We build and look after robot welding and handling cells. Many of our customers need one six-axis robot to serve a whole row of fixtures, so we want our own floor track: a straight powered axis that carries the robot along the cell. We fit the servo motor that suits the robot's controller, so the track comes without one. We expect to build 60 a year.

**What it meets.**
- Robot base: 450 x 350 mm, four M16 screws on 400 x 300 mm, two 16 mm dowels.
- Motor: 110 mm pilot, four M8 on a 145 mm circle, 22 mm shaft, 6.4 N m at 3,000 rpm, with its own brake.
- Site: concrete, M24 anchors, up to 10 mm out of level. Power arrives at one end, in M32 conduit.
- The robot's own cables are laid in unbroken. They are up to 11 mm thick and may flex at 5 diameters.

The air carries weld spatter and grinding dust. Nobody should have to lubricate the track between service visits three months apart. If the controls fail, the carriage must still not leave the bed.

| Need | Target |
|---|---|
| Overall length | 4.0 m |
| Working travel | at least 2.4 m |
| Payload, robot and tool | 500 kg |
| Speed | 1.0 m/s |
| Drive force at the carriage | 1.5 kN |
| Robot's emergency stop | 4 kN sideways, 1 m above its mounting face |
| Play in the drive, at the carriage | at most 0.2 mm |
| Robot mounting face above floor | at most 350 mm |
| Overall width | at most 950 mm |
| Mass without robot and motor | at most 1,050 kg |
| Hand load on outer panels and brackets | 300 N |
| Tug on a plugged-in cable | 150 N |
| Build cost without motor | €16,000 |

The designer's answer:

**What the robot does to the bed**

The robot's weight is the easy part. The emergency stop sizes the track: 4 kN sideways, 1 m above the deck, is about 1.07 m above the guide rails. I set the rails 490 mm apart, so the stop puts 4 × 1.07 / 0.49 = 8.7 kN on one rail. Half the weight of payload and carriage adds 3.3 kN. With two guide blocks a side, each block sees about 6 kN down, and on the other side 2.7 kN of lift. Long flanged ball blocks of size 30 are rated in tens of kilonewtons, so they have room to spare.

The bed could be one central box with the rails close together. At 250 mm gauge the block load rises to about 10 kN, and the cables lose their place. I take two 160 x 160 x 8 hollow sections with a 290 mm channel between them. They stand on five pairs of feet, 925 mm apart. A block at mid-span bends its beam by 6,000 × 925³ / (48EI) = 0.025 mm. A 12.5 mm wall would add about 150 kg and break the mass limit for stiffness that I don't need.

Each foot plate reaches out past the beam to a levelling screw, and two gussets stiffen it. The worst foot carries about 7 kN. Because that force acts outboard of the rail, it tries to roll the beam over. A 100 x 50 x 6 box across the channel at each pair of feet takes this moment, about 0.9 kN m, at roughly 40 MPa. The 5 mm floor sheet then carries only the tray, the chain and the sockets.

The levelling screws are hollow M30 x 2. They stand on floor plates anchored to the concrete, and an M16 screw through each one holds the bed down. The thread allows 14 mm of lift.

**Getting a true rail on a welded bed**

The beams' 8 mm walls are too thin to grind, and the rail screws reach 11 mm down. So I weld 20 mm flat bars on top, two for the rails and one for the rack. After stress relief I grind them to 19.5 mm in one clamping, and drill them only then. Milled shoulders for the rails would cost more. Eccentric clamps push the right rail true to its pad's ground edge, and the left rail parallel to the right one. They stay on as side stops.

**Pushing 1.5 kN along four metres**

A 40 mm ball screw about 3 m between bearings whirls near 600 rpm. Even with a 40 mm lead it would have to turn at 1,500 rpm. A helical rack has no such limit, and stock bars suit the cost aim. I choose module 2 with a 30-tooth pinion, which moves 200 mm a turn. At 1 m/s it turns at 300 rpm, so a 10:1 gearbox runs the motor at its 3,000 rpm.

- The force of 1.5 kN at 31.8 mm radius is 48 N m at the pinion, or about 5 N m at the motor with losses, against 6.4.
- The gearbox is rated at 450 N m.
- With 800 kg moving, the motor's rotor included, 1.5 kN gives almost 1.9 m/s².
- The pinion hangs below the deck. Its tooth force, 1.6 kN across the shaft and 0.5 kN along it, bends the 40 mm shaft to about 18 MPa at the shoulder.

The teeth push apart with 0.6 kN. The gearbox therefore sits on a slotted plate, which two locked screws push toward the rack. They set 0.1 mm of play, and the gearbox's 3 arcmin adds 0.03 mm.

**Cables under a low deck**

A drag chain beside the bed would either lie over the levelling screws or stand outside the feet. Outside, its 220 mm tray brings the width to over 1,060 mm. So it goes between the beams. The guides alone put the deck's underside at 263.5 mm, and spacers of 10.5 mm lift it to 274. A chain 64 mm high then loops at 63 mm radius, with 5 mm left for its carrier plate. A radius of 100 would lift the robot's face from 302 to 376 mm.

Two chain compartments, 33 and 73 mm wide, stay free for the robot's cables, which rise through a hatch in the deck. The cabinet's cables plug into three sockets of different sizes on a bracket inside the near end. The bracket stands a 150 N tug on its top plug at about 95 of S235's 235 MPa.

**The ends of travel**

The deck is 1,080 mm long, each end plate is 15 mm thick and each buffer 30 mm long, which leaves 2,830 mm of travel between buffers. I use 2,700. From 1 m/s, a 2 kN stop that begins 50 ms late takes 250 mm. One sensor therefore marks the last 260 mm before each buffer, where the cabinet allows only 0.4 m/s. Limit sensors trip 60 mm before the buffers, and a stop from 0.4 m/s needs 52. The 50 ms is assumed and must be measured: 60 would use up the 260 mm. Two 40 J polyurethane buffers at each end take the 64 J of an unbraked 0.4 m/s.

**Making, building, servicing**

At 60 a year nothing justifies tooling. Beams and cross members are sawn. The bed's plates, the covers and the brackets are laser cut, and folded where needed. The deck is flame-cut plate, milled to 28 mm, and the gearbox plate, its adjuster and the block spacers are milled too. Small round parts are turned from C45, and the strikers that meet the buffers are milled from it. S235 serves nearly everywhere else. The conduit shelf is S355, because 300 N at its edge gives about 197 MPa. Guides, rack, pinion, gearbox, chain and oil pump are bought.

The pump feeds the four blocks, and is to feed a felt gear that rolls oil on to the rack. In the model that gear still overlaps the pinion, 15 mm from its axis, and must move toward the deck's near end.

1. Weld, relieve, straighten, grind, drill and paint the bed, then level it.
2. Set the rails, then the racks. Ream the racks' dowel holes only once the joint is set.
3. Fit buffers, flags, tray, sockets and chain.
4. Fit out the deck from below, lower it on to the blocks, and lift the chain's carrier to it by a tongue through the hatch. Then slide in the sensors on their bracket.
5. Lower the drive clear of the rack and push it into mesh.
6. Fit the pump and its tubes, then the lock screws. The covers go on last, and the conduit shelf over the right one.

The sensors draw out from the deck's end on their bracket, and the drive lifts out upward.

**Check against the brief**

- Length: met, 4,000 mm.
- Fits: met. Robot: four M16 on 400 x 300 mm, two 16 mm dowel holes. Motor: 110 mm pilot, four M8 on 145 mm, 22 mm bore. Site: 26 mm holes for M24, 32.5 mm for M32 conduit.
- Travel: met, 2,700 mm.
- Payload: met. The deck sags about 0.2 mm under 500 kg, and about 1 mm on the loaded side in the emergency stop.
- Speed: met over about the middle 1,860 mm. The last 195 mm of working travel at each end is held to 0.4 m/s, and going from there to 1.0 m/s takes another 225 mm.
- Drive force: met, with 5 of the motor's 6.4 N m.
- Emergency stop: met by these sums for blocks, beams, feet and deck. The anchors' pull-out is to be tested on site.
- Play: 0.13 mm as set, to be tested along the whole rack.
- Robot face: met, 302 mm, or 312 with 10 mm of levelling.
- Width: met, 844 mm over floor plates and conduit shelf.
- Mass: met, about 930 kg added up from the sizes.
- Hand load: met, except by the socket bracket. Hand sums against 235 MPa (355 for the shelf) cover the covers (300 × 162 / (462 × 3² / 6) = 70 over one screw pitch), the conduit shelf, the pump's bracket (300 × 312 / (210 × 5² / 6) = 107) and the sensors' bracket. The last is folded from 8 mm plate: 300 N down on its inner end, 124 mm in, puts 300 × 124 / (22 × 8² / 6), about 160 MPa, in its fold, and about 185 MPa across its screw holes. A 5 mm fold would see about 400. Its M5 x 16 screws are countersunk, so it stands only 8 mm out from the deck, where the squeezed buffers leave 12. The socket bracket sees 300 × 65 / (29 × 4² / 6) = 252 MPa across its lower holes. It must be 5 mm thick, for about 160.
- Cable tug: met by the sum above, to be tested on the first bed.
- Robot cables: to be tested. At the line of the chain's pins, 63 mm is 5.7 diameters of an 11 mm cable, but a cable laid too tight would run inside that line and bend more sharply. Anything over 12.5 mm needs a chain outside the bed.
- Lubrication: missed for the rack until its felt gear is moved, then to be tested. The tank holds 3 litres, but the feed rate isn't set. It has to be worked out, at no more than 3,000 / 91 = 33 ml a day.
- Staying on the bed: missed for the worst case. An unbraked runaway at 1 m/s carries 400 J against the buffers' 80, and more if the fitted motor can pass 3,000 rpm. Before release, shock absorbers must replace the buffers and take the energy at the motor's top speed, and its push, at each end; their stroke and their load on the end plates have to be worked out, and may cost some of the 300 mm of travel beyond the brief's 2.4 m. The model still has the polyurethane buffers.
- Spatter and dust: missed for rack and chain. The covers roof the rails, but rack and chain are open from above. They need a shield, which isn't in the model yet.
- Cost: not costed. The parts are still to be priced against the €16,000. Stock sections, three ground pads in place of a machined bed, clamped rails and stock racks serve it. The racks stop 125 mm past the pinion's farthest point: as long as the rails, they would add 0.8 m that never meets it.

Until a motor is fitted, nothing brakes the carriage: it could be pushed by hand, or run along a bed that tilts as it is lifted. Two M16 screws through the deck therefore lock it whenever no motor is fitted. Turned down 18 mm, they stand in two holes in the right beam. The bed is lifted without its robot, and the carriage then weighs about 180 kg. Even with the bed on end, one screw alone, loaded 76 mm below the deck, would see 1,770 × 76 / 244 = 550 MPa, against the 640 of class 8.8. Before the motor first runs, both are turned up clear of the beam and held there by their nuts.

design.py (build123d, millimetres) builds the pieces and their assembly, and ends with product, the parts list, where each made piece names the folder of its shop programs. Its other words: bodies: what moves as one, the first standing still; joins: how the copies of a body hold; joints: a tree, each at 0 in the pose drawn; stops: copies that meet at the end of a range; loops: pins that close a linkage; couples: gears, screws, belts and cables; cables: drawn only; order: each copy with the way it comes from, and how far; show: about six seconds of the product at work; stands: false if it is held, hung or bolted down; mounted: what a wall, door or bench holds; carries: the load of its use; yearly: how many are made in a year; spec: the ratings, loads, sizes and flows of such a product; drives: what moves each axis; tools: tool points with their payload; unit: two parts of one bought reducer or screw. Part 1 of 3:

FILE: design.py
"""Floor track for a robot (seventh axis), 4 m long. It is sold as a bare axis: the customer fits the servo motor."""
import math

from build123d import *


# ---- Standard parts
PITCH = {4: 0.7, 5: 0.8, 6: 1.0, 8: 1.25, 10: 1.5, 12: 1.75, 16: 2.0}  # ISO 261, coarse
TAP_DRILL = {4: 3.3, 5: 4.2, 6: 5.0, 8: 6.8, 10: 8.5, 12: 10.2, 16: 14.0}
CLEAR = {4: 4.5, 5: 5.5, 6: 6.6, 8: 9.0, 10: 11.0, 12: 13.5, 16: 17.5}  # ISO 273, medium
SINK = {5: (10, 7.5), 6: (11, 7), 8: (15, 9), 10: (18, 11)}  # counterbores for ISO 4762: across, deep
CAP_HEAD = {4: (7, 3), 5: (8.5, 4), 6: (10, 5), 8: (13, 6), 10: (16, 8), 12: (18, 10), 16: (24, 14)}  # across, key
BUTTON_HEAD = {4: 7.6, 5: 9.5, 6: 10.5, 8: 14}
CONE_HEAD, CONE_SINK = 2.24, 9  # ISO 10642: head over shank, and the countersink for M4
GLAND_PITCH = 1.5  # EN 60423
LOCK_WASHER_T = 2
SLOT_PLAY = 4.5  # along the slots of the long sheets
SCREWS = {  # standard, thread, length; those without a lock washer or locknut are set with medium threadlocker
    "Hold down screw": ("ISO4762", 16, 90),
    "Rail screw": ("ISO4762", 8, 25),
    "Rack screw": ("ISO4762", 6, 25),
    "Carrier screw": ("ISO4762", 5, 25),
    "Block screw": ("ISO4762", 10, 40),
    "Striker screw": ("ISO4762", 8, 35),
    "Plate screw": ("ISO4762", 12, 30),
    "Adjuster screw": ("ISO4762", 8, 25),
    "Hub screw": ("ISO4762", 6, 20),
    "Case screw": ("ISO4762", 6, 20),
    "Flange screw": ("ISO4762", 10, 30),
    "Adapter screw": ("ISO4762", 6, 20),
    "End screw": ("ISO4762", 12, 30),
    "Bracket screw": ("ISO4762", 6, 12),
    "Pump screw": ("ISO4762", 6, 12),
    "Distributor screw": ("ISO4762", 5, 25),
    "Box screw": ("ISO4762", 4, 35),
    "Sensor bracket screw": ("ISO10642", 5, 16),
    "Shelf screw": ("ISO7380", 8, 16),
    "Tray screw": ("ISO7380", 5, 8),
    "Socket bracket screw": ("ISO7380", 5, 8),
    "Clip screw": ("ISO7380", 4, 8),
    "Earth screw": ("ISO7380", 5, 10),
    "Cover screw": ("ISO7380", 4, 12),
    "Fixed end screw": ("ISO10642", 5, 16),
    "Moving end screw": ("ISO10642", 5, 12),
    "Flag screw": ("ISO10642", 4, 25),
}

# ---- Feet
LENGTH = 4000
FOOT_INSET, FOOT_COUNT = 150, 5
FOOT_PITCH = (LENGTH - 2 * FOOT_INSET) / (FOOT_COUNT - 1)
FOOT_YS = [FOOT_INSET + k * FOOT_PITCH for k in range(FOOT_COUNT)]
JACK_X = 366
SOLE_W, SOLE_L, SOLE_T, CORNER_R = 100, 286, 20, 4
ANCHOR_D, ANCHOR_SPAN = 26, 236
FOOT_L, FOOT_T, FOOT_TOE, FOOT_LIFT = 160, 20, 48, 2
GUSSET_W, GUSSET_H, GUSSET_T, GUSSET_TOP, GUSSET_TOE, GUSSET_SPAN = 90, 72, 15, 16, 5, 130
JACK_D, JACK_PITCH, JACK_L, JACK_AF, JACK_HEAD, JACK_RELIEF, JACK_NECK = 30, 2, 71, 32, 15, 5, 27
HOLD_DOWN = 16

# ---- Bed
BED_Z = SOLE_T + FOOT_LIFT + FOOT_T
CHANNEL = 290
BEAM, BEAM_WALL, BEAM_R = 160, 8, 12  # EN 10210 square hollow section
BED_W, BEAM_X, BEAM_TOP = CHANNEL + 2 * BEAM, (CHANNEL + BEAM) / 2, BED_Z + BEAM
END_T, END_H, SILL_H = 15, 245, 100
BEAM_L = LENGTH - 2 * END_T
# A box cross member joins each pair of feet: its top is welded to the beams and its bottom to the foot plates, which pass under them
CROSS_W, CROSS_H, CROSS_WALL, CROSS_R, VENT_D = 100, 50, 6, 9, 8
FOOT_W = JACK_X + FOOT_TOE - CHANNEL / 2
STATIONS = [FOOT_INSET + k * FOOT_PITCH / 2 for k in range(2 * FOOT_COUNT - 1)]
FLOOR_T = 5
FLOOR_Z = BED_Z - FOOT_T + CROSS_H + FLOOR_T  # level from end to end; it lies below the sills so that the chain's loop passes under the deck
DRAIN_D, DRAIN_AT = 45, (-45, 3935)
BUFFER_X, BUFFER_Z, BUFFER_D, BUFFER_L, BUFFER_STUD, BUFFER_STUD_L = 199, 260, 50, 30, 10, 11

# ---- Covers and conduit shelf
COVER_T, COVER_TOP, COVER_FLANGE, COVER_LIFT, COVER_R, BEAD_ROOM = 3, 322, 75, 2, 5, 6
COVER_SCREW_Z = 160  # a screw at each station: the middle one locates the cover, the others lie in slots
SHELF_T, SHELF_BEND, SHELF_L, SHELF_OUT, SHELF_LEG, SHELF_Y, SHELF_Z = 3, 6, 120, 120, 45, 4, 148
SHELF_X, SHELF_HOLE_Y = BED_W / 2 + COVER_T, FOOT_INSET - ANCHOR_SPAN / 2
# For the site's M32 conduit and its clamp. The large hole is plumb over a floor anchor, whose 28 drill and M24 rod pass through it first
SHELF_HOLES = [(JACK_X - SHELF_X, 32.5), (95, 9)]  # from the cover, across
SHELF_SCREW_Z = SHELF_Z + 30
SHELF_SCREW_YS = [SHELF_Y + SHELF_L / 2 + s * 34 for s in (-1, 1)]

# ---- Guides: size 30 profile rail and long flanged block, ISO 12090-1
# Each seat is one bar. The welded bed is longer than the gantry mill's table, so its three seats and the two reference edges
# are cut in one clamping on the slideway grinder, and are drilled only then
SEAT_BAR, SEAT_STOCK, DATUM_H, SEAT_THREAD = 20, 0.5, 8, {8: 13, 6: 11}
SEAT_H = SEAT_BAR - SEAT_STOCK
SEAT_Z = BEAM_TOP + SEAT_H
RAIL_X, RAIL_W, RAIL_H, RAIL_L, RAIL_PITCH, RAIL_SINK = 245, 28, 26, 3840, 80, (14, 12)
RAIL_Y = (LENGTH - RAIL_L) / 2
RAIL_HOLES = [RAIL_PITCH * (k + 0.5) for k in range(RAIL_L // RAIL_PITCH)]
RAIL_PAD_W = 60
# Eccentric clamps on both sides push the right rail true to its pad's reference edge, and the left rail parallel to the right one
# within 0.03, before their screws are tightened; they then stay as side stops. One more row backs the rack
CLAMP_AF, CLAMP_T, CLAMP_SCREW, CLAMP_SHANK, CLAMP_CAM, CLAMP_COUNT = 16, 4.8, 6, 9, 1, 8
CLAMP_YS = [RAIL_L * ((k + 0.5) / CLAMP_COUNT - 0.5) for k in range(CLAMP_COUNT)]  # from the middle of the bed
RAIL_CLAMPS = [(s * (RAIL_W + CLAMP_AF) / 2, y) for s in (-1, 1) for y in CLAMP_YS]
RAIL_TAPS = [(0, y - RAIL_L / 2) for y in RAIL_HOLES]
BLOCK_W, BLOCK_H, BLOCK_L, BLOCK_STEEL, BLOCK_FLANGE, BLOCK_HOLES, BLOCK_PORT = 90, 42, 120, 93, 16, (72, 52), 34
SPACER_T = 10.5  # the four are ground as a set

# ---- Rack and pinion: module 2, helical, 200 mm a turn
MODULE, PRESSURE, TOOTH_PITCH, BACKLASH = 2, 20, 20 / 3, 0.1
HELIX = math.degrees(math.acos(math.pi * MODULE / TOOTH_PITCH))
RACK, RACK_X, RACK_L, RACK_SHORT, RACK_Y, RACK_PITCH = 24, 140, 2000, 1000, 135, 125
RACK_BACK = RACK - MODULE
RACK_HOLE_X = RACK_BACK - 8
# The racks come with pilot holes, which are reamed together with the pad once the joint is set and the screws are tight
RACK_DOWEL, RACK_DOWEL_L, RACK_DOWEL_IN, RACK_DOWEL_DEPTH = 6, 36, 30, 14
RACK_BARS = [(RACK_Y, RACK_L), (RACK_Y + RACK_L, RACK_SHORT)]  # two stock bars; the pinion goes no farther than 3010
RACK_PAD_W, RACK_PAD_X = 35, CHANNEL / 2 - RACK_X
RACK_CLAMPS = [(RACK_BACK + CLAMP_AF / 2, y) for y in CLAMP_YS[:6]]  # as far as the racks reach
PINION_TEETH, PINION_FACE, PINION_L, PINION_HUB = 30, 26, 50, 56
PINION_R, PINION_Z = PINION_TEETH * TOOTH_PITCH / (2 * math.pi), SEAT_Z + (RACK - PINION_FACE) / 2
SHAFT_D, SHAFT_SHOULDER, SHAFT_SCREW = 40, 17, 12
KEY_W, KEY_H, KEY_L, KEY_SEAT, KEYWAY = 12, 8, 40, 5, 3.3  # DIN 6885 A
SLEEVE_D, SLEEVE_BORE, END_WASHER_D, END_WASHER_T, RING_EDGE = 50, 40.2, 52, 6, 0.5
# The felt gear oils the rack over the whole stroke; only in the near overtravel does it roll off the rack's end, and its soft teeth roll on again
FELT_TEETH, FELT_H, FELT_BORE, FELT_INSET, FELT_LIFT = 28, 50, 20, 25, 0.2
FELT_R = FELT_TEETH * TOOTH_PITCH / (2 * math.pi)
AXLE_D, AXLE_AF, AXLE_HEAD, AXLE_STUD, AXLE_STUD_L, AXLE_RELIEF, AXLE_NECK = 19.9, 27, 6, 12, 13, 3, 9.4
AXLE_BORE, OIL_HOLE, OIL_PORT = 4, 3, 6

# ---- Carriage; places on the deck are measured from the middle of its top face
DECK_W, DECK_L, DECK_T, DECK_Y = 590, 1080, 28, 1655
DECK_UNDER = SEAT_Z + BLOCK_H + SPACER_T
DECK_TOP = DECK_UNDER + DECK_T
NEAR_STOP = END_T + BUFFER_L + DECK_L / 2 - DECK_Y
FAR_STOP = LENGTH - END_T - BUFFER_L - DECK_L / 2 - DECK_Y
STROKE = 2700
OVERTRAVEL = (FAR_STOP - NEAR_STOP - STROKE) / 2
BLOCK_Y = 405
# A robot's base or riser of 450 x 350 keeps 25 round its bolts, passes the covers by 8 and clears the pump's bracket by 5
ROBOT_SPAN, ROBOT_SCREW, ROBOT_DOWEL, ROBOT_DOWELS = (400, 300), 16, 16, [(-175, 65), (175, 65)]
HATCH_AT, HATCH_W, HATCH_L, HATCH_R = (-44, -243), 72, 94, 18  # the robot's cables come up through it with their plugs on
STRIKER_W, STRIKER_L, STRIKER_H, STRIKER_SPAN = 50, 25, 30, 28
STRIKER_DOWEL, STRIKER_DOWEL_L, STRIKER_DOWEL_DEPTH = 8, 30, 14  # it takes the buffer's blow in shear
GEAR_AT, PINION_WAY = (RACK_X - PINION_R, -405), 80
FELT_AT, AXLE_JOURNAL = (RACK_X - FELT_R, FELT_INSET - DECK_L / 2), DECK_UNDER - SEAT_Z
AXLE_BORE_DEPTH = AXLE_JOURNAL + AXLE_STUD_L - FELT_H / 2 + OIL_HOLE
MOUNT_W, MOUNT_L, MOUNT_T, MOUNT_R, MOUNT_SPAN, MOUNT_SLOT = 236, 170, 14, 8, (198, 136), (13.5, 6)
ADJUSTER_W, ADJUSTER_L, ADJUSTER_H, ADJUSTER_GAP, ADJUSTER_SPAN, PUSH_SPAN, PUSH_Z = 20, 110, 20, 20, 44, 86, 9
ADJUSTER_X = GEAR_AT[0] - MOUNT_W / 2 - ADJUSTER_GAP - ADJUSTER_W / 2
# The lock screws are drawn turned up, 8 clear of the right beam. Turned down 18, they hold the carriage while no motor is fitted
LOCK_D, LOCK_L, LOCK_LIFT, LOCK_HOLE, LOCK_X, LOCK_SPAN = 16, 120, 28, 20, 198, 500

# ---- Gearbox, frame 142, 10:1; heights are from its mounting face
FRAME, FLANGE_T, PILOT_D, PILOT_L, FLANGE_PCD, CASE_D = 142, 16, 130, 12, 165, 148
RING_Z, INPUT_Z, INPUT_FLANGE, ADAPTER_Z, MOTOR_Z = 55, 146, 10, 186, 232
CASE_PCD, NECK_D, ADAPTER_PCD, ADAPTER_FLOOR = 134, 116, 86, 8
ADAPTER_W, ADAPTER_T, ADAPTER_NECK, KEY_HOLE = 158, 17, 122, 8
SPIGOT_D, SPIGOT_L, SPIGOT_PLAY = 70, 5, 0.02  # H7/h6: it centres the adapter, and so the motor, on the input bearing
HUB_SCREW_X, HUB_SCREW_Z = 19, MOTOR_Z - 28
MOTOR_PILOT, MOTOR_PCD, MOTOR_SHAFT = 110, 145, 22  # servo motor of frame 130
SUN_TEETH, PLANET_TEETH, STAGE_MODULE, STAGE_SHIFT, STAGE_Z, STAGE_FACE, PLANET_PIN = 12, 48, 1, 0.35, 87, 30, 16
RING_TEETH = SUN_TEETH + 2 * PLANET_TEETH
RATIO, ORBIT = 1 + RING_TEETH / SUN_TEETH, STAGE_MODULE * (SUN_TEETH + PLANET_TEETH) / 2
GEARBOX_Z = DECK_TOP + MOUNT_T
SHAFT_L = GEARBOX_Z - PINION_Z - 1
SLEEVE_L = GEARBOX_Z - SHAFT_SHOULDER - PINION_Z - PINION_L

# ---- Oil pump, from the foot of its back, and distributor
PUMP_AT = (-92, -315)
LID_W, LID_L, LID_Z, LID_T, EAR_T, EAR_Z, EAR_SPAN = 120, 256, 172, 16, 3, 208, 224
TANK_Z, TANK_TOP, TANK_BOTTOM, TANK_WALL = 18, (112, 238), (102, 214), 3
HEAD_W, HEAD_L, HEAD_H, HEAD_Y, PUMP_LEAD_AT, OUTLET_X = 110, 128, 124, -36, (-36, 250), -14
STAND_T, STAND_L, STAND_H, STAND_FOOT, STAND_RIB, CLINCH_HOLE = 5, 270, 228, 42, 26, 8.7
STAND_SCREWS = [(-22, y) for y in (-80, 0, 80)]
METER_AT, METER_W, METER_L, METER_H, METER_SPAN, METER_PITCH, METER_Z = (-217, -390), 18, 130, 22, 116, 18, 9
METER_NOSE, FILTER_D, FILTER_L, FITTING_L, ELBOW_Z, ELBOW_NOSE = 8, 20, 62, 11, 6.5, 12
TUBE_D, TUBE_WAY, TUBE_WAY_AT, TUBE_DROP_X, CLIP_REACH, WAY_EDGE = 4, 22, (-182, -265), 160, 10, 2

# ---- Drag chain and tray
TRAY_X, TRAY_W, TRAY_H, TRAY_T, TRAY_Y, TRAY_R, TRAY_PITCH, TRAY_GAP, TRAY_COUNT = 10, 220, 117, 2, 220, 8, 1040, 1, 3
TRAY_FLOOR = FLOOR_Z + TRAY_T
LINK, LINK_H, LINK_IN, LINK_PLATE, LINK_PIN, LINK_PLAY, BAR_W, BAR_T, BAR_NECK = 80, 64, 150, 9, 16, 0.2, 32, 9.5, 20
OUTER_IN = LINK_IN + 2 * (LINK_PLATE + LINK_PLAY)
LOOP_R = 63  # the largest stock radius that passes under the deck
LINK_BEND = 2 * math.degrees(math.asin(LINK / 2 / LOOP_R))
PEG_D, PEG_H, PEG_REACH = 8, 4, 20  # at each pin a peg in a curved groove stops the links straight, and at the loop's radius
CHAIN_Y, CHAIN_Z, LOWER_LINKS, LOOP_LINKS, UPPER_LINKS, STILL_LINKS = 405, TRAY_FLOOR + LINK_H / 2, 25, 3, 11, 18
LINKS = LOWER_LINKS + LOOP_LINKS + UPPER_LINKS
# From the first pin to the middle of the loop, whose middle link stands upright
LOWER_RUN = LOWER_LINKS * LINK + math.sqrt(LINK ** 2 - (LOOP_R - LINK / 2) ** 2) - math.sqrt(LOOP_R ** 2 - LINK ** 2 / 4)
TRAY_SLOTS = [(TRAY_X + s * 50, CHAIN_Y + k * LINK) for k in (0, 10) for s in (-1, 1)]  # between the crossbars
TRAY_SCREWS = [(x, y + k * TRAY_PITCH) for k in range(TRAY_COUNT) for x, y in TRAY_SLOTS]
FIXED_END, MOVING_END, CHAIN_END_NOSE = (112, 78), (72, LINK_H), 12  # the end links' cheeks: length from the pin, height
CHAIN_END_BAR, CHAIN_END_FOOT, CHAIN_END_Y = 24, 7.5, -48
CHAIN_END_HOLES = [(s * 60, CHAIN_END_Y) for s in (-1, 1)]
COMB_L, COMB_T, COMB_PITCH, COMB_TEETH = 20, 3, 14, 10  # the cables are tied to a comb in each end link
MOVING_Y = CHAIN_Y + LINK * (LOWER_LINKS - UPPER_LINKS) - DECK_Y
CARRIER_T = DECK_UNDER - TRAY_FLOOR - 2 * LOOP_R - LINK_H
CARRIER_W, CARRIER_L, CARRIER_Y = 190, 48, -167  # places on the carrier are the deck's
CARRIER_SCREWS = [(s * 35, -181) for s in (-1, 1)]
TONGUE_W, TONGUE_Y, TONGUE_TOP, TONGUE_EYE = HATCH_W - 1, HATCH_AT[1] + HATCH_L / 2 - 14, 46, 22
TONGUE_NECK, TONGUE_BEND = HATCH_W - 2 * HATCH_R, 8

# ---- Electrics
# Places across the chain, which runs along the middle of the bed. The two compartments on the right stay empty for the cables that come with the robot.
LANES, DIVIDERS, DIVIDER_T = {"motor": -69, "io": -56, "encoder": -48, "earth": -41}, (-62, -36, 0), 3
LANE_DROP = 15  # the cables run so far outside the line of the pins
# The sockets for the cabinet's cables stand on the floor, in the lee of the left beam. The M23 is the top one:
# its plug of 28 x 78 all but reaches the end plate, so its cable leaves straight over the sill
BULKHEAD_AT, BULKHEAD_T, BULKHEAD_W, BULKHEAD_H, BULKHEAD_FOOT, BULKHEAD_CORNER = (-143, 130), 4, 62, 92, 40, (37, 54)
BULKHEAD_SCREWS = [(BULKHEAD_AT[0] + x, BULKHEAD_AT[1] - 31) for x in (15, 47)]
CABLE_D = {"motor": 8.5, "io": 7, "encoder": 5.5, "earth": 4}
# Three sizes that don't mate with each other. Coupling thread, panel thread, across flats; poles, their circle, a contact's diameter
SOCKETS = {"motor": (23, 20, 27, 8, 12, 2), "encoder": (17, 16, 19, 12, 8, 0.6), "io": (12, 16, 19, 8, 5.5, 0.8)}
SOCKET_THREAD, SOCKET_BACK, SOCKET_HEX, SOCKET_NOSE, COUPLING_L, LUG_REACH = 10, 26, 5, 24, 8, 17
OVER_SILL = 10
BULKHEAD_SOCKETS = {"motor": (-126, BED_Z + SILL_H + OVER_SILL - FLOOR_Z), "encoder": (-95, 26), "io": (-126, 28)}  # across the bed, above the floor
DECK_SOCKETS = {"motor": (-62, -322), "encoder": (-26, -312)}
BOX_AT, BOX_W, BOX_L, BOX_H, BOX_SPAN = (65, 160), 58, 64, 34, 52  # on the back of the pump's bracket: along it, above the deck
BOX_TAPS = [(STAND_T, BOX_AT[0] + s * BOX_SPAN / 2, BOX_AT[1]) for s in (-1, 1)]
GLAND_AT, GLAND_D, GLAND_L = (-126, -462), 12, 22
BED_EARTH_AT, BOND_AT, EARTH_AT = (LANES["earth"], 300), (-122, 260), (-15, -520)
HANGER_T, HANGER_X, HANGER_W, HANGER_L, HANGER_DROP, HANGER_LEG, HANGER_HEAD = 8, -150, 48, 124, 43, 22, (36, 24)  # on the deck's far edge
HANGER_SCREWS = [(HANGER_X + x, DECK_L / 2, -DECK_T / 2) for x in (-13, 5)]
SENSOR_D, SENSOR_L, SENSOR_GAP, LEADS_X, BUNDLE_D = 12, 35, 2, -175, 8
SENSORS = [(-164, 430), (-186, 470), (-164, 510)]  # near limit, end zones, far limit
TRIP, ZONE, SQUASH = 5, 260, 20  # the limits trip so far past the stroke; an end zone begins so far before the buffers, which give so much
FLAG_W, FLAG_H, FLAG_SCREW_IN, FLAG_L, ZONE_FLAG_L = 16, 16, 15, OVERTRAVEL - TRIP + SQUASH, ZONE + SQUASH
FLAGS, ZONE_FLAGS = ([(near[0], DECK_Y + near[1] + NEAR_STOP - SQUASH), (far[0], DECK_Y + far[1] + FAR_STOP + SQUASH - length)]
                     for near, far, length in ((SENSORS[0], SENSORS[2], FLAG_L), (SENSORS[1], SENSORS[1], ZONE_FLAG_L)))
TUBE_RUN_X, TUBE_CROSS_Y, TUBE_EDGE_Y = 256, -348, -504
UNDER_CLIPS = [*[(s * (TUBE_RUN_X + CLIP_REACH), y, 90 - 90 * s) for s in (-1, 1) for y in (-130, 200)],
               (110, TUBE_CROSS_Y + CLIP_REACH, 90), (EARTH_AT[0] + CLIP_REACH, -440, 0)]
LEAD_CLIPS = [*[(LEADS_X - CLIP_REACH, y, 180) for y in (-170, 80, 330)], (GLAND_AT[0] - CLIP_REACH, -390, 180)]
TOP_CLIPS = [(-60, TUBE_EDGE_Y + CLIP_REACH, -90)]

UP = (Align.CENTER, Align.CENTER, Align.MIN)
DOWN = (Align.CENTER, Align.CENTER, Align.MAX)
AHEAD = (Align.CENTER, Align.MIN, Align.MIN)


def corners(span, at=(0, 0)):
    return [(at[0] + i * span[0] / 2, at[1] + j * span[1] / 2) for i, j in ((-1, -1), (-1, 1), (1, 1), (1, -1))]


def pair(span, at=(0, 0)):
    return [(at[0], at[1] + s * span / 2) for s in (-1, 1)]


def polar(r, degrees):
    return (r * math.cos(math.radians(degrees)), r * math.sin(math.radians(degrees)))


def bolt_circle(d, count, first=45):
    return [polar(d / 2, first + k * 360 / count) for k in range(count)]


def rack_screws(length):
    return [RACK_PITCH * (k + 0.5) for k in range(round(length / RACK_PITCH))]


def rack_dowels(length):
    return [RACK_DOWEL_IN, length - RACK_DOWEL_IN]


def on_rack_pad(pattern):
    """The holes of both rack bars, from the middle of their pad."""
    return [(RACK_HOLE_X, y0 + y - LENGTH / 2) for y0, length in RACK_BARS for y in pattern(length)]


def flag_screws(length):
    return [FLAG_SCREW_IN, length - FLAG_SCREW_IN]


BLOCKS = corners((2 * RAIL_X, 2 * BLOCK_Y))
BLOCK_SCREWS = [p for block in BLOCKS for p in corners(BLOCK_HOLES, block)]
STRIKERS = corners((2 * BUFFER_X, DECK_L - STRIKER_L))
STRIKER_SCREWS = [(x + s * STRIKER_SPAN / 2, y) for x, y in STRIKERS for s in (-1, 1)]
MOUNT_SCREWS = corners(MOUNT_SPAN, GEAR_AT)
ADJUSTER_SCREWS = pair(ADJUSTER_SPAN, (ADJUSTER_X, GEAR_AT[1]))
LOCKS = pair(LOCK_SPAN, (LOCK_X, 0))
STAND_FEET = [(PUMP_AT[0] + x, PUMP_AT[1] + y) for x, y in STAND_SCREWS]
MOVING_END_SCREWS = [(x, MOVING_Y + y) for x, y in CHAIN_END_HOLES]
FIXED_END_SCREWS = [(x, CHAIN_Y + y) for x, y in CHAIN_END_HOLES]
FLOOR_TAPS = [*TRAY_SCREWS, *FIXED_END_SCREWS, *BULKHEAD_SCREWS, BED_EARTH_AT, BOND_AT]
COVER_TAPS = [(y - END_T, COVER_SCREW_Z - BED_Z - BEAM / 2) for y in STATIONS]
FLAG_TAPS = [(x, y + dy) for flags, length in ((FLAGS, FLAG_L), (ZONE_FLAGS, ZONE_FLAG_L)) for x, y in flags for dy in flag_screws(length)]
# Blind tapped holes of the deck: thread, its depth, places
DECK_TOP_TAPS = [(4, 10, [p[:2] for p in TOP_CLIPS]), (5, 10, pair(METER_SPAN, METER_AT)),
                 (6, 12, STAND_FEET), (OIL_PORT, 11, [FELT_AT]), (8, 16, ADJUSTER_SCREWS), (12, 17, MOUNT_SCREWS)]
DECK_UNDER_TAPS = [(4, 10, [p[:2] for p in UNDER_CLIPS + LEAD_CLIPS]), (5, 12, [EARTH_AT]), (8, 16, STRIKER_SCREWS), (AXLE_STUD, 16, [FELT_AT])]
DECK_EDGE_TAP = (5, 10)


# ---- Shared features
def drill_depth(d, depth):
    return depth + round(2 * PITCH[d] - 0.01)


def tapped(d, depth):
    CounterBoreHole(TAP_DRILL[d] / 2, d / 2, depth, drill_depth(d, depth))


def reamed(d, depth):
    CounterBoreHole(d / 2 - 0.1, d / 2, depth, depth + 0.5)


def counterbored(d):
    CounterBoreHole(CLEAR[d] / 2, SINK[d][0] / 2, SINK[d][1])


def outline(points, plane=Plane.XY, radius=0):
    area = sum(a[0] * b[1] - a[1] * b[0] for a, b in zip(points, points[1:] + points[:1]))
    with BuildSketch(plane) as sketch:
        Polygon(*(points if area > 0 else points[::-1]), align=None)
        if radius:
            fillet(sketch.vertices(), radius)
    return sketch.sketch


def turned(profile, mode=Mode.ADD):
    """A profile of (diameter, z), revolved about z."""
    revolve(outline([(d / 2, z) for d, z in profile], Plane.XZ), Axis.Z, mode=mode)


def folded(middle, t, plane=Plane.XZ, radius=None):
    """The section of a sheet along the corners of its middle line, bent to an inner radius that is usually its thickness."""
    with BuildSketch(plane) as section:
        with BuildLine():
            FilletPolyline(*middle, radius=(radius or t) + t / 2)
        trace(line_width=t)
    return section.sketch


def hexagon(across_flats, z=0):
    with BuildSketch(Plane.XY.offset(z)) as sketch:
        RegularPolygon(across_flats / 2, 6, major_radius=False)
    return sketch.sketch


def box_section(wide, high, wall, radius, plane):
    with BuildSketch(plane) as section:
        RectangleRounded(wide, high, radius)
        RectangleRounded(wide - 2 * wall, high - 2 * wall, radius - wall, mode=Mode.SUBTRACT)
    return section.sketch


def gear_outline(module, teeth, helix=0, shift=0, backlash=BACKLASH, tip=1, root=1.25, z=0):
    """Involute teeth in the transverse plane, with a tooth on +x."""
    lean = math.cos(math.radians(helix))
    r, slope = module * teeth / lean / 2, math.tan(math.radians(PRESSURE)) / lean
    base, r_tip, r_root = r / math.hypot(1, slope), r + module * (tip + shift), r - module * (root - shift)

    def half(radius):
        roll = math.sqrt(max((radius / base) ** 2 - 1, 0))
        return math.degrees(math.pi / (2 * teeth) + (shift * module * slope - backlash / 2) / r + slope - math.atan(slope) - roll + math.atan(roll))

    start = max(base, r_root)
    radii = [start + (r_tip - start) * f for f in (0, 0.1, 0.3, 0.6, 1)]
    with BuildSketch(Plane.XY.offset(z)) as sketch:
        with BuildLine():
            for middle in (k * 360 / teeth for k in range(teeth)):
                for side in (-1, 1):
                    Spline(*[polar(radius, middle + side * half(radius)) for radius in radii])
                    if start > r_root:
                        Line(polar(r_root, middle + side * half(start)), polar(start, middle + side * half(start)))
                CenterArc((0, 0), r_tip, middle - half(r_tip), 2 * half(r_tip))
                CenterArc((0, 0), r_root, middle + half(start), 360 / teeth - 2 * half(start))
        make_face()
    return sketch.sketch


def twist(radius, height):
    """Degrees that a left-handed tooth turns over this height."""
    return -math.degrees(height * math.tan(math.radians(HELIX)) / radius)


# ---- Bed
def make_left_beam():
    with BuildPart() as beam:
        extrude(box_section(BEAM, BEAM, BEAM_WALL, BEAM_R, Plane.XZ), -BEAM_L)
        with Locations(*[(x + BEAM_X, y - END_T, BEAM / 2) for x, y in FLAG_TAPS]):
            Hole(4 / 2, 2 * BEAM_WALL)
        with Locations(Plane.YZ.offset(-BEAM / 2)), Locations(*COVER_TAPS):
            Hole(4 / 2, 2 * BEAM_WALL)
    return beam.part


def make_right_beam():
    with BuildPart() as beam:
        extrude(box_section(BEAM, BEAM, BEAM_WALL, BEAM_R, Plane.XZ), -BEAM_L)
        with Locations(*[(x - BEAM_X, DECK_Y + y - END_T, BEAM / 2) for x, y in LOCKS]):
            Hole(LOCK_HOLE / 2, 2 * BEAM_WALL)
        with Locations(Plane.YZ.offset(BEAM / 2)), Locations(*[(y - END_T, SHELF_SCREW_Z - BED_Z - BEAM / 2) for y in SHELF_SCREW_YS]):
            Hole(8 / 2, 2 * BEAM_WALL)
        with Locations(Plane.YZ.offset(BEAM / 2)), Locations(*COVER_TAPS):
            Hole(4 / 2, 2 * BEAM_WALL)
    return beam.part


def make_cross_member():
    with BuildPart() as member:
        extrude(box_section(CROSS_W, CROSS_H, CROSS_WALL, CROSS_R, Plane.YZ), CHANNEL / 2, both=True)
        with Locations((0, 0, -CROSS_H / 2)):
            Hole(VENT_D / 2, 2 * CROSS_WALL)
    return member.part


def make_end_plate():
    half, gap = BED_W / 2, CHANNEL / 2
    with BuildPart() as plate:
        extrude(outline([(-half, 0), (half, 0), (half, END_H), (gap, END_H), (gap, SILL_H), (-gap, SILL_H), (-gap, END_H), (-half, END_H)], radius=3), END_T)
        with Locations((-BUFFER_X, BUFFER_Z - BED_Z), (BUFFER_X, BUFFER_Z - BED_Z)):
            Hole(BUFFER_STUD / 2)
    return plate.part


def make_rail_pad():
    """The step along its inner side is the reference edge."""
    with BuildPart() as pad:
        Box(RAIL_PAD_W, RAIL_L, SEAT_H, align=UP)
        with Locations((0, 0, SEAT_H)):
            with Locations((-RAIL_PAD_W / 2, 0)):
                Box(2 * SEAT_STOCK, RAIL_L, DATUM_H, align=DOWN, mode=Mode.SUBTRACT)
            with Locations(*RAIL_TAPS):
                tapped(8, SEAT_THREAD[8])
            with Locations(*RAIL_CLAMPS):
                tapped(CLAMP_SCREW, SEAT_THREAD[CLAMP_SCREW])
    return pad.part


def make_rack_pad():
    with BuildPart() as pad:
        with Locations((RACK_PAD_X + RACK_PAD_W / 2, 0)):
            Box(RACK_PAD_W, BEAM_L, SEAT_H, align=UP)
        with Locations((0, 0, SEAT_H)):
            with Locations(*on_rack_pad(rack_screws), *RACK_CLAMPS):
                tapped(6, SEAT_THREAD[6])
            with Locations(*on_rack_pad(rack_dowels)):
                reamed(RACK_DOWEL, RACK_DOWEL_DEPTH)
    return pad.part


def make_floor_sheet():
    with BuildPart() as sheet:
        Box(CHANNEL, BEAM_L, FLOOR_T, align=AHEAD)
        with Locations((0, -END_T)):
            with Locations(DRAIN_AT):
                Hole(DRAIN_D / 2)
            with Locations(*FLOOR_TAPS):
                Hole(5 / 2)
    return sheet.part


def make_foot_plate():
    with BuildPart() as foot:
        with BuildSketch(), Locations((FOOT_TOE - FOOT_W / 2, 0)):
            RectangleRounded(FOOT_W, FOOT_L, CORNER_R)
        extrude(amount=FOOT_T)
        Hole(JACK_D / 2)
    return foot.part


def make_gusset():
    with BuildPart() as gusset:
        extrude(outline([(0, 0), (GUSSET_W, 0), (GUSSET_W, GUSSET_TOE), (GUSSET_TOP, GUSSET_H), (0, GUSSET_H)]), GUSSET_T / 2, both=True)
    return gusset.part


def make_floor_plate():
    with BuildPart() as plate:
        with BuildSketch():
            RectangleRounded(SOLE_W, SOLE_L, CORNER_R)
        extrude(amount=SOLE_T)
        Hole(HOLD_DOWN / 2)
        with Locations(*pair(ANCHOR_SPAN)):
            Hole(ANCHOR_D / 2)
    return plate.part


def make_jack_screw():
    """Hollow: its end stands on the floor plate, and the hold-down screw passes through it."""
    neck = JACK_L - JACK_HEAD
    with BuildPart() as jack:
        extrude(hexagon(JACK_AF), JACK_L)
        turned([(0, 0), (JACK_NECK, 0), (JACK_D, 1.5), (JACK_D, neck - JACK_RELIEF), (JACK_NECK, neck - JACK_RELIEF), (JACK_NECK, neck),
                (JACK_AF + 6, neck), (JACK_AF + 6, JACK_L - 2), (JACK_AF - 1, JACK_L), (0, JACK_L)], Mode.INTERSECT)
        Hole(CLEAR[HOLD_DOWN] / 2)
    return jack.part


def side_cover(screw_ys):
    top = COVER_TOP - COVER_T / 2
    with BuildPart() as cover:
        extrude(folded([(COVER_T / 2, BED_Z + COVER_LIFT), (COVER_T / 2, top), (COVER_T - COVER_FLANGE, top)], COVER_T), BEAM_L / 2, both=True)
        fillet(cover.edges().filter_by(Axis.Z).group_by(Axis.X)[0], COVER_R)
        with BuildSketch(Plane.YZ), Locations((-LENGTH / 2, 0)):
            with Locations(*[(y + s * GUSSET_SPAN / 2, BED_Z) for y in FOOT_YS for s in (-1, 1)]):
                RectangleRounded(GUSSET_T + 2 * BEAD_ROOM, 2 * (GUSSET_H + BEAD_ROOM), BEAD_ROOM)
            for y in screw_ys:
                with Locations((y, SHELF_SCREW_Z)):
                    Circle(CLEAR[8] / 2)
            with Locations(*[(y, COVER_SCREW_Z) for y in STATIONS if y != LENGTH / 2]):
                SlotCenterToCenter(SLOT_PLAY, CLEAR[4])
            with Locations((LENGTH / 2, COVER_SCREW_Z)):
                Circle(CLEAR[4] / 2)
        extrude(amount=COVER_T, mode=Mode.SUBTRACT)
    return cover.part


def make_left_cover():
    return side_cover([])


def make_right_cover():
    return side_cover(SHELF_SCREW_YS)


def make_conduit_shelf():
    t = SHELF_T
    with BuildPart() as shelf:
        extrude(folded([(t / 2, SHELF_LEG), (t / 2, -t / 2), (SHELF_OUT, -t / 2)], t, radius=SHELF_BEND), SHELF_L, dir=(0, 1, 0))
        fillet(shelf.edges().filter_by(Axis.Z).group_by(Axis.X)[-1], 2)
        for x, d in SHELF_HOLES:
            with Locations((x, SHELF_HOLE_Y - SHELF_Y)):
                Hole(d / 2)
        with Locations(Plane.YZ), Locations(*[(y - SHELF_Y, SHELF_SCREW_Z - SHELF_Z) for y in SHELF_SCREW_YS]):
            Hole(CLEAR[8] / 2)
    return shelf.part


def make_chain_tray():
    """One of three like lengths, which lie end to end on the floor."""
    t, side = TRAY_T, (TRAY_W - TRAY_T) / 2
    with BuildPart() as tray:
        extrude(folded([(-side, TRAY_H), (-side, t / 2), (side, t / 2), (side, TRAY_H)], t), TRAY_PITCH - TRAY_GAP, dir=(0, 1, 0))
        fillet(tray.edges().filter_by(Axis.X).group_by(Axis.Z)[-1], TRAY_R)
        with BuildSketch(), Locations((-TRAY_X, -TRAY_Y)):
            with Locations(*TRAY_SLOTS):
                SlotCenterToCenter(SLOT_PLAY, CLEAR[5], rotation=90)
            with Locations(*FIXED_END_SCREWS, BED_EARTH_AT):
                Circle(CLEAR[5] / 2)
        extrude(amount=t, mode=Mode.SUBTRACT)
    return tray.part


def make_socket_bracket():
    t = BULKHEAD_T
    with BuildPart() as bracket:
        extrude(folded([(t / 2, BULKHEAD_H), (t / 2, t / 2), (-BULKHEAD_FOOT, t / 2)], t, Plane.YZ), BULKHEAD_W, dir=(1, 0, 0))
        chamfer(bracket.edges().filter_by(Axis.Y).sort_by_distance((BULKHEAD_W, 0, BULKHEAD_H))[0], *BULKHEAD_CORNER,
                reference=bracket.faces().sort_by(Axis.Z)[-1])
        with Locations(*[(x - BULKHEAD_AT[0], y - BULKHEAD_AT[1]) for x, y in BULKHEAD_SCREWS]):
            Hole(CLEAR[5] / 2)
        for name, (x, z) in BULKHEAD_SOCKETS.items():
            with Locations(Plane.XZ), Locations((x - BULKHEAD_AT[0], z)):
                Hole(SOCKETS[name][1] / 2 + 0.25)
    return bracket.part


def flag_bar(length):
    """Its screws lie flush, so that the sensor sees unbroken steel."""
    with BuildPart() as flag:
        Box(FLAG_W, length, FLAG_H, align=AHEAD)
        with Locations(*[(0, y, FLAG_H) for y in flag_screws(length)]):
            CounterSinkHole(CLEAR[4] / 2, CONE_SINK / 2, counter_sink_angle=90)
    return flag.part


def make_sensor_flag():
    return flag_bar(FLAG_L)


def make_zone_flag():
    return flag_bar(ZONE_FLAG_L)


# ---- Carriage
def make_deck():
    with BuildPart() as deck:
        with BuildSketch():
            RectangleRounded(DECK_W, DECK_L, CORNER_R)
            with Locations(HATCH_AT):
                RectangleRounded(HATCH_W, HATCH_L, HATCH_R, mode=Mode.SUBTRACT)
        extrude(amount=-DECK_T)
        chamfer([edge for face in deck.faces().filter_by(Axis.Z) for edge in face.inner_wires()[0].edges()], WAY_EDGE)
        for d, places in ((PINION_WAY, [GEAR_AT]), (ROBOT_SCREW, corners(ROBOT_SPAN)), (ROBOT_DOWEL, ROBOT_DOWELS),
                          *[(SOCKETS[name][1], [at]) for name, at in DECK_SOCKETS.items()], (GLAND_D, [GLAND_AT]), (LOCK_D, LOCKS)):
            with Locations(*places):
                Hole(d / 2)
        with Locations(TUBE_WAY_AT, Location((*TUBE_WAY_AT, -DECK_T), (180, 0, 0))):
            CounterSinkHole(TUBE_WAY / 2, TUBE_WAY / 2 + WAY_EDGE, counter_sink_angle=90)
        with Locations(*[Location(point, (-90, 0, 0)) for point in HANGER_SCREWS]):
            tapped(*DECK_EDGE_TAP)
        with Locations(*BLOCK_SCREWS):
            counterbored(10)
        with Locations(*CARRIER_SCREWS):
            counterbored(5)
        for d, depth, places in DECK_TOP_TAPS:
            with Locations(*places):
                tapped(d, depth)
        for d, depth, places in DECK_UNDER_TAPS:
            with Locations(*[Location((x, y, -DECK_T), (180, 0, 0)) for x, y in places]):
                tapped(d, depth)
        with Locations(*[Location((x, y, -DECK_T), (180, 0, 0)) for x, y in STRIKERS]):
            reamed(STRIKER_DOWEL, STRIKER_DOWEL_DEPTH)
    return deck.part


def make_block_spacer():
    with BuildPart() as spacer:
        Box(BLOCK_W, BLOCK_STEEL, SPACER_T, align=UP)
        with Locations(*corners(BLOCK_HOLES)):
            Hole(CLEAR[10] / 2)
    return spacer.part


def make_striker():
    with BuildPart() as striker:
        Box(STRIKER_W, STRIKER_L, STRIKER_H, align=UP)
        with Locations((-STRIKER_SPAN / 2, 0, STRIKER_H), (STRIKER_SPAN / 2, 0, STRIKER_H)):
            counterbored(8)
        Hole(STRIKER_DOWEL / 2)
    return striker.part


def make_gearbox_plate():
    """It slides toward the rack in its slots, which sets the backlash."""
    with BuildPart() as plate:
        with BuildSketch():
            RectangleRounded(MOUNT_W, MOUNT_L, MOUNT_R)
            with Locations(*corners(MOUNT_SPAN)):
                SlotCenterToCenter(MOUNT_SLOT[1], MOUNT_SLOT[0], mode=Mode.SUBTRACT)
        extrude(amount=MOUNT_T)
        with Locations((0, 0, MOUNT_T)):
            CounterSinkHole(PILOT_D / 2, PILOT_D / 2 + 1, counter_sink_angle=90)  # H7, for the pilot of frame 142
        with Locations(*bolt_circle(FLANGE_PCD, 4)):
            Hole(10 / 2)
    return plate.part


def make_adjuster_block():
    with BuildPart() as block:
        Box(ADJUSTER_W, ADJUSTER_L, ADJUSTER_H, align=UP)
        with Locations((0, 0, ADJUSTER_H)), Locations(*pair(ADJUSTER_SPAN)):
            counterbored(8)
        with Locations(Plane.YZ), Locations((-PUSH_SPAN / 2, PUSH_Z), (PUSH_SPAN / 2, PUSH_Z)):
            Hole(8 / 2)
    return block.part


def make_ring(bore, outside, height, edge=0):
    with BuildPart() as ring:
        Cylinder(outside / 2, height, align=UP)
        Hole(bore / 2)
        if edge:
            chamfer(ring.edges().filter_by(GeomType.CIRCLE), edge)
    return ring.part


def make_pinion_spacer():
    return make_ring(SLEEVE_BORE, SLEEVE_D, SLEEVE_L, RING_EDGE)


def make_end_washer():
    return make_ring(CLEAR[SHAFT_SCREW], END_WASHER_D, END_WASHER_T, RING_EDGE)


def make_felt_axle():
    """Oil comes through the deck, down its bore and out through the cross hole into the felt, which rests on its head."""
    seat, top = AXLE_JOURNAL, AXLE_JOURNAL + AXLE_STUD_L
    with BuildPart() as axle:
        extrude(hexagon(AXLE_AF), -AXLE_HEAD)
        turned([(0, 0), (AXLE_D, 0), (AXLE_D, seat - 0.5), (AXLE_D - 1, seat), (AXLE_NECK, seat), (AXLE_NECK, seat + AXLE_RELIEF),
                (AXLE_STUD, seat + AXLE_RELIEF), (AXLE_STUD, top - 1), (AXLE_STUD - 2, top), (0, top)])
        with Locations((0, 0, top)):
            Hole(AXLE_BORE / 2, AXLE_BORE_DEPTH)
        with Locations(Plane.YZ), Locations((0, FELT_H / 2)):
            Hole(OIL_HOLE / 2)
    return axle.part


def make_pump_bracket():
    t, edge = STAND_T, (STAND_L - STAND_T) / 2
    with BuildPart() as bracket:
        extrude(folded([(-STAND_FOOT, t / 2), (t / 2, t / 2), (t / 2, STAND_H)], t), STAND_L / 2 - 4 * t, both=True)
        extrude(folded([(STAND_RIB, -edge), (t / 2, -edge), (t / 2, edge), (STAND_RIB, edge)], t, Plane.XY.offset(6 * t)), STAND_H - 6 * t, dir=(0, 0, 1))
        with Locations(*STAND_SCREWS):
            Hole(CLEAR[6] / 2)
        with Locations(Plane.YZ), Locations((-EAR_SPAN / 2, EAR_Z), (EAR_SPAN / 2, EAR_Z)):
            Hole(CLINCH_HOLE / 2)
        with Locations(*[Location(point, (0, 90, 0)) for point in BOX_TAPS]):
            Hole(4 / 2)
    return bracket.part


def make_sensor_bracket():
    """With its two screws out it drops 15 and slides out under the striker, sensors and all."""
    t, low = HANGER_T, -DECK_T - HANGER_DROP
    with BuildPart() as bracket:
        extrude(folded([(-HANGER_L, low + t / 2), (t / 2, low + t / 2), (t / 2, -DECK_T / 2)], t, Plane.YZ), HANGER_LEG, dir=(-1, 0, 0))
        with Locations((-HANGER_W, -HANGER_L, low)):
            Box(HANGER_W, HANGER_L - 3 * t, t, align=Align.MIN)
        with BuildSketch(Plane.XZ), Locations((HANGER_HEAD[0] / 2 - HANGER_LEG, -DECK_T / 2)):
            RectangleRounded(*HANGER_HEAD, CORNER_R)
        extrude(amount=-t)
        with Locations(*[(x - HANGER_X, y - DECK_L / 2, low) for x, y in SENSORS]):
            Hole(SENSOR_D / 2 + 0.25)
        with Locations(*[Location((x - HANGER_X, t, z), (-90, 0, 0)) for x, _, z in HANGER_SCREWS]):
            CounterSinkHole(CLEAR[5] / 2, CONE_HEAD * 5 / 2, counter_sink_angle=90)
    return bracket.part


def make_chain_carrier():
    """It draws the chain's moving end along. It is lifted by its tongue through the hatch, whose sides and corners bring it under its screws."""
    t = CARRIER_T
    under, upright, head = -DECK_T - t / 2, TONGUE_Y - t / 2, TONGUE_TOP + DECK_T - TONGUE_BEND - 2
    with BuildPart() as carrier:
        extrude(folded([(CARRIER_Y, under), (upright, under), (upright, TONGUE_TOP)], t, Plane.YZ.offset(HATCH_AT[0]), TONGUE_BEND),
                TONGUE_NECK / 2, both=True)
        with Locations((HATCH_AT[0], upright, TONGUE_TOP)):
            Box(TONGUE_W, t, head, align=DOWN)
        fillet(carrier.edges().filter_by(Axis.Y).group_by(Axis.Z)[-1], TONGUE_EYE)
        with BuildSketch(Plane.XY.offset(-DECK_T)), Locations((0, CARRIER_Y)):
            RectangleRounded(CARRIER_W, CARRIER_L, CORNER_R)
        extrude(amount=-t)
        with Locations(*MOVING_END_SCREWS, *CARRIER_SCREWS):
            Hole(5 / 2)
        with Locations(Plane.XZ.offset(-upright)), Locations((HATCH_AT[0], TONGUE_TOP - TONGUE_EYE)):
            Hole(TONGUE_EYE / 2)
    return carrier.part


# ---- Bought: guides, rack and pinion, buffers
def rail_section(play=0):
    half = [(RAIL_W / 2, 0), (RAIL_W / 2, 7), (10, 11), (10, 15), (RAIL_W / 2, 19), (RAIL_W / 2, 22), (11, RAIL_H + play)]
    return outline([(x + play, z) for x, z in half] + [(-x - play, z) for x, z in reversed(half)], Plane.XZ)


def make_rail():
    with BuildPart() as rail:
        extrude(rail_section(), -RAIL_L)
        with Locations(*[(0, y, RAIL_H) for y in RAIL_HOLES]):
            CounterBoreHole(CLEAR[8] / 2, RAIL_SINK[0] / 2, RAIL_SINK[1], RAIL_H)
    return rail.part


def make_rail_cap():
    with BuildPart() as cap:
        Cylinder((RAIL_SINK[0] + 0.08) / 2, 3.3, align=DOWN)
    return cap.part


def make_rail_clamp():
    with BuildPart() as clamp:
        with BuildSketch(), Locations((0, CLAMP_CAM)):
            RegularPolygon(CLAMP_AF / 2, 6, major_radius=False, rotation=30)
        extrude(amount=CLAMP_T)
        turned(shank(CLAMP_SCREW, CLAMP_SHANK) + [(CLAMP_SCREW, 0), (0, 0)])
        extrude(hexagon(4, CLAMP_T), -3, mode=Mode.SUBTRACT)
    return clamp.part


def make_runner_block():
    with BuildPart() as block:
        with Locations((0, 0, BLOCK_H)):
            Box(BLOCK_W, BLOCK_STEEL, BLOCK_FLANGE, align=DOWN)
        with Locations((0, 0, 6)):
            Box(60, BLOCK_STEEL, 30, align=UP)
            Box(58, BLOCK_L - 4, 35, align=UP)  # end caps
            Box(56, BLOCK_L, 34, align=UP)  # wipers
        extrude(rail_section(0.04), BLOCK_L, both=True, mode=Mode.SUBTRACT)
        with Locations(*corners(BLOCK_HOLES)):
            Hole(10 / 2)
        with Locations(Plane.XZ.offset(BLOCK_L / 2)), Locations((0, BLOCK_PORT)):
            Hole(6 / 2, 8)
    return block.part


def make_rack(length):
    lean = math.tan(math.radians(HELIX))
    slope, y0 = math.tan(math.radians(PRESSURE)) / math.cos(math.radians(HELIX)), lean * RACK / 2
    root, tip = 1.25 * MODULE, -MODULE
    flanks = [(x, y0 + TOOTH_PITCH * (k + 0.5) + side * (TOOTH_PITCH / 4 + x * slope))
              for k in range(round(length / TOOTH_PITCH)) for x, side in ((root, -1), (tip, -1), (tip, 1), (root, 1))]
    first, last = y0 + 0.1, y0 + length - 0.1  # the ends are cut slightly under half a pitch
    with BuildPart() as rack:
        extrude(outline([(RACK_BACK, first), (root, first), *flanks, (root, last), (RACK_BACK, last)]), RACK * math.hypot(1, lean), dir=Vector(0, -lean, 1).normalized())
        with Locations(*[(RACK_HOLE_X, y, RACK) for y in rack_screws(length)]):
            counterbored(6)
        with Locations(*[(RACK_HOLE_X, y, RACK) for y in rack_dowels(length)]):
            Hole(RACK_DOWEL / 2)
    return rack.part


def make_pinion():
    with BuildPart() as pinion:
        add(Solid.extrude_linear_with_rotation(gear_outline(MODULE, PINION_TEETH, HELIX).face(), (0, 0, 0), (0, 0, PINION_FACE), twist(PINION_R, PINION_FACE)))
        turned([(0, PINION_FACE), (PINION_HUB, PINION_FACE), (PINION_HUB, PINION_L - 1), (PINION_HUB - 2, PINION_L), (0, PINION_L)])
        turned([(0, 0), (SHAFT_D + 2, 0), (SHAFT_D, 1), (SHAFT_D, PINION_L - 1), (SHAFT_D + 2, PINION_L), (0, PINION_L)], Mode.SUBTRACT)
        Box(SHAFT_D / 2 + KEYWAY, KEY_W, PINION_L, align=(Align.MIN, Align.CENTER, Align.MIN), mode=Mode.SUBTRACT)
    return pinion.part


def make_felt_gear():
    with BuildPart() as gear:
        add(Solid.extrude_linear_with_rotation(gear_outline(MODULE, FELT_TEETH, HELIX).face(), (0, 0, 0), (0, 0, FELT_H), twist(FELT_R, FELT_H)))
        Hole(FELT_BORE / 2)
    return gear.part


def make_buffer():
    with BuildPart() as buffer:
        Cylinder(BUFFER_D / 2, BUFFER_L, align=UP)
        fillet(buffer.edges().sort_by(Axis.Z)[-1], 9)
        with Locations((0, 0, 12)):
            Torus(BUFFER_D / 2 + 1, 2.5, mode=Mode.SUBTRACT)
        Cylinder(BUFFER_STUD / 2, BUFFER_STUD_L, align=DOWN)
    return buffer.part


# ---- Bought: the planetary gearbox
def make_output_housing():
    with BuildPart() as housing:
        with BuildSketch():
            Rectangle(FRAME, FRAME)
            Circle(FLANGE_PCD / 2 + 11, mode=Mode.INTERSECT)
        extrude(amount=FLANGE_T)
        turned([(0, -PILOT_L), (PILOT_D - 2, -PILOT_L), (PILOT_D - 0.04, 1 - PILOT_L), (PILOT_D - 0.04, 0), (FRAME - 2, 0), (FRAME - 2, RING_Z - 14),
                (CASE_D, RING_Z - 10), (CASE_D, RING_Z), (114, RING_Z), (114, RING_Z + 14), (0, RING_Z + 14)])
        turned([(0, -PILOT_L), (80, -PILOT_L), (80, 20), (72, 20), (72, 49), (80, 49), (80, RING_Z + 14), (0, RING_Z + 14)], Mode.SUBTRACT)
        with Locations(*bolt_circle(FLANGE_PCD, 4)):
            Hole(CLEAR[10] / 2)
    return housing.part


def make_ring_gear():
    low, high = STAGE_Z - 1, STAGE_Z + STAGE_FACE + 1
    with BuildPart() as ring:
        turned([(114, RING_Z), (CASE_D, RING_Z), (CASE_D, INPUT_Z), (114, INPUT_Z), (114, high), (100, high), (100, low), (114, low)])
        gaps = gear_outline(STAGE_MODULE, RING_TEETH, shift=-STAGE_SHIFT, backlash=-BACKLASH, tip=1.25, root=0.9, z=low)
        extrude(gaps.rotate(Axis.Z, 180 / RING_TEETH), high - low, dir=(0, 0, 1), mode=Mode.SUBTRACT)
        with Locations((0, 0, INPUT_Z)), Locations(*bolt_circle(CASE_PCD, 8, 22.5)):
            Hole(6 / 2, 14)
    return ring.part

def make_input_housing():
    top, spigot, tip = INPUT_Z + INPUT_FLANGE, SPIGOT_D - SPIGOT_PLAY, ADAPTER_Z + SPIGOT_L
    with BuildPart() as housing:
        turned([(52, INPUT_Z - 10), (114, INPUT_Z - 10), (114, INPUT_Z), (CASE_D, INPUT_Z), (CASE_D, top - 1), (CASE_D - 2, top), (NECK_D + 4, top),
                (NECK_D, top + 4), (NECK_D, ADAPTER_Z), (spigot, ADAPTER_Z), (spigot, tip - 1), (spigot - 2, tip), (62, tip), (62, INPUT_Z + 4), (52, INPUT_Z + 4)])
        with Locations(*bolt_circle(CASE_PCD, 8, 22.5)):
            Hole(CLEAR[6] / 2, ADAPTER_Z)
        with Locations((0, 0, ADAPTER_Z)), Locations(*bolt_circle(ADAPTER_PCD, 4)):
            Hole(6 / 2, 15)
    return housing.part


def make_motor_adapter():
    height = MOTOR_Z - ADAPTER_Z
    with BuildPart() as adapter:
        with BuildSketch():
            Rectangle(ADAPTER_NECK, ADAPTER_NECK)
            Circle(CASE_D / 2, mode=Mode.INTERSECT)
        extrude(amount=height - ADAPTER_T)
        with BuildSketch(Plane.XY.offset(height)) as flange:
            Rectangle(ADAPTER_W, ADAPTER_W)
            chamfer(flange.vertices(), 10)
        extrude(amount=-ADAPTER_T)
        turned([(0, 0), (SPIGOT_D + 1, 0), (SPIGOT_D, 0.5), (SPIGOT_D, ADAPTER_FLOOR), (102, ADAPTER_FLOOR), (102, height - 8), (MOTOR_PILOT, height - 8),
                (MOTOR_PILOT, height - 1), (MOTOR_PILOT + 2, height), (0, height)], Mode.SUBTRACT)
        with Locations((0, 0, height)), Locations(*bolt_circle(MOTOR_PCD, 4)):
            Hole(8 / 2, ADAPTER_T - 1)
        with Locations(*bolt_circle(ADAPTER_PCD, 4)):
            Hole(CLEAR[6] / 2)
        with PolarLocations(0, 4), Locations(Plane.XZ.offset(ADAPTER_NECK / 2)), Locations((HUB_SCREW_X, HUB_SCREW_Z - ADAPTER_Z)):
            Hole(KEY_HOLE / 2, 20)  # in line with the clamping hub's screw, for its key
    return adapter.part


def make_planet_carrier():
    d = SHAFT_D - 0.02
    with BuildPart() as carrier:
        turned([(0, -SHAFT_L), (d - 2, -SHAFT_L), (d, 1 - SHAFT_L), (d, -SHAFT_SHOULDER), (50, -SHAFT_SHOULDER), (50, 69), (58, 69), (58, 73),
                (98, 73), (98, STAGE_Z - 0.2), (0, STAGE_Z - 0.2)])
        with Locations((0, 0, STAGE_Z - 0.2)), PolarLocations(ORBIT, 3):
            Cylinder(PLANET_PIN / 2, STAGE_FACE + 0.4, align=UP)
        turned([(20, STAGE_Z + STAGE_FACE + 0.2), (98, STAGE_Z + STAGE_FACE + 0.2), (98, STAGE_Z + STAGE_FACE + 9), (20, STAGE_Z + STAGE_FACE + 9)])
        with BuildSketch(Plane.YZ.offset(SHAFT_D / 2 - KEY_SEAT)), Locations((0, PINION_L / 2 - 1 - SHAFT_L)):
            SlotOverall(KEY_L, KEY_W, rotation=90)
        extrude(amount=KEY_H, mode=Mode.SUBTRACT)
        with Locations((0, 0, -SHAFT_L)):
            Hole(SHAFT_SCREW / 2, 28)
    return carrier.part


def make_planet():
    with BuildPart() as planet:
        extrude(gear_outline(STAGE_MODULE, PLANET_TEETH, shift=-STAGE_SHIFT), STAGE_FACE, dir=(0, 0, 1))
        Hole(22.06 / 2)
    return planet.part


def make_sun_shaft():
    neck, top = STAGE_Z + STAGE_FACE, MOTOR_Z - 16
    with BuildPart() as sun:
        extrude(gear_outline(STAGE_MODULE, SUN_TEETH, shift=STAGE_SHIFT, z=STAGE_Z), STAGE_FACE, dir=(0, 0, 1))
        turned([(0, neck), (10, neck), (10, neck + 1), (16, neck + 4), (16, INPUT_Z - 14), (34.94, INPUT_Z - 14), (34.94, INPUT_Z + 18.05), (42, INPUT_Z + 18.05),
                (42, top - 24), (56, top - 24), (56, top), (MOTOR_SHAFT, top), (MOTOR_SHAFT, top - 44), (0, top - 44)])
        with Locations((20, 0, top)):
            Box(20, 2, 24, align=DOWN, mode=Mode.SUBTRACT)  # the clamping hub's slit
        with Locations(Plane.XZ.offset(8)), Locations((HUB_SCREW_X, HUB_SCREW_Z)):
            CounterBoreHole(6 / 2, 5.5, 0, 30)
    return sun.part


def make_shaft_seal(shaft, bore, width):
    """DIN 3760, drawn free: the rubber rim is oversize for its bore, and the lip undersize for its shaft."""
    with BuildPart() as seal:
        turned([(shaft + 2, 0), (bore + 0.7, 0), (bore + 0.7, width), (bore - 3, width), (bore - 3, 1.5), (shaft + 5, 1.5), (shaft + 5, width - 1),
                (shaft + 1, width - 1), (shaft - 1, width - 2), (shaft - 1, width - 2.5)])
    return seal.part


def make_key():
    with BuildPart() as key:
        with BuildSketch(Plane.YZ):
            SlotOverall(KEY_L, KEY_W, rotation=90)
        extrude(amount=KEY_H)
    return key.part
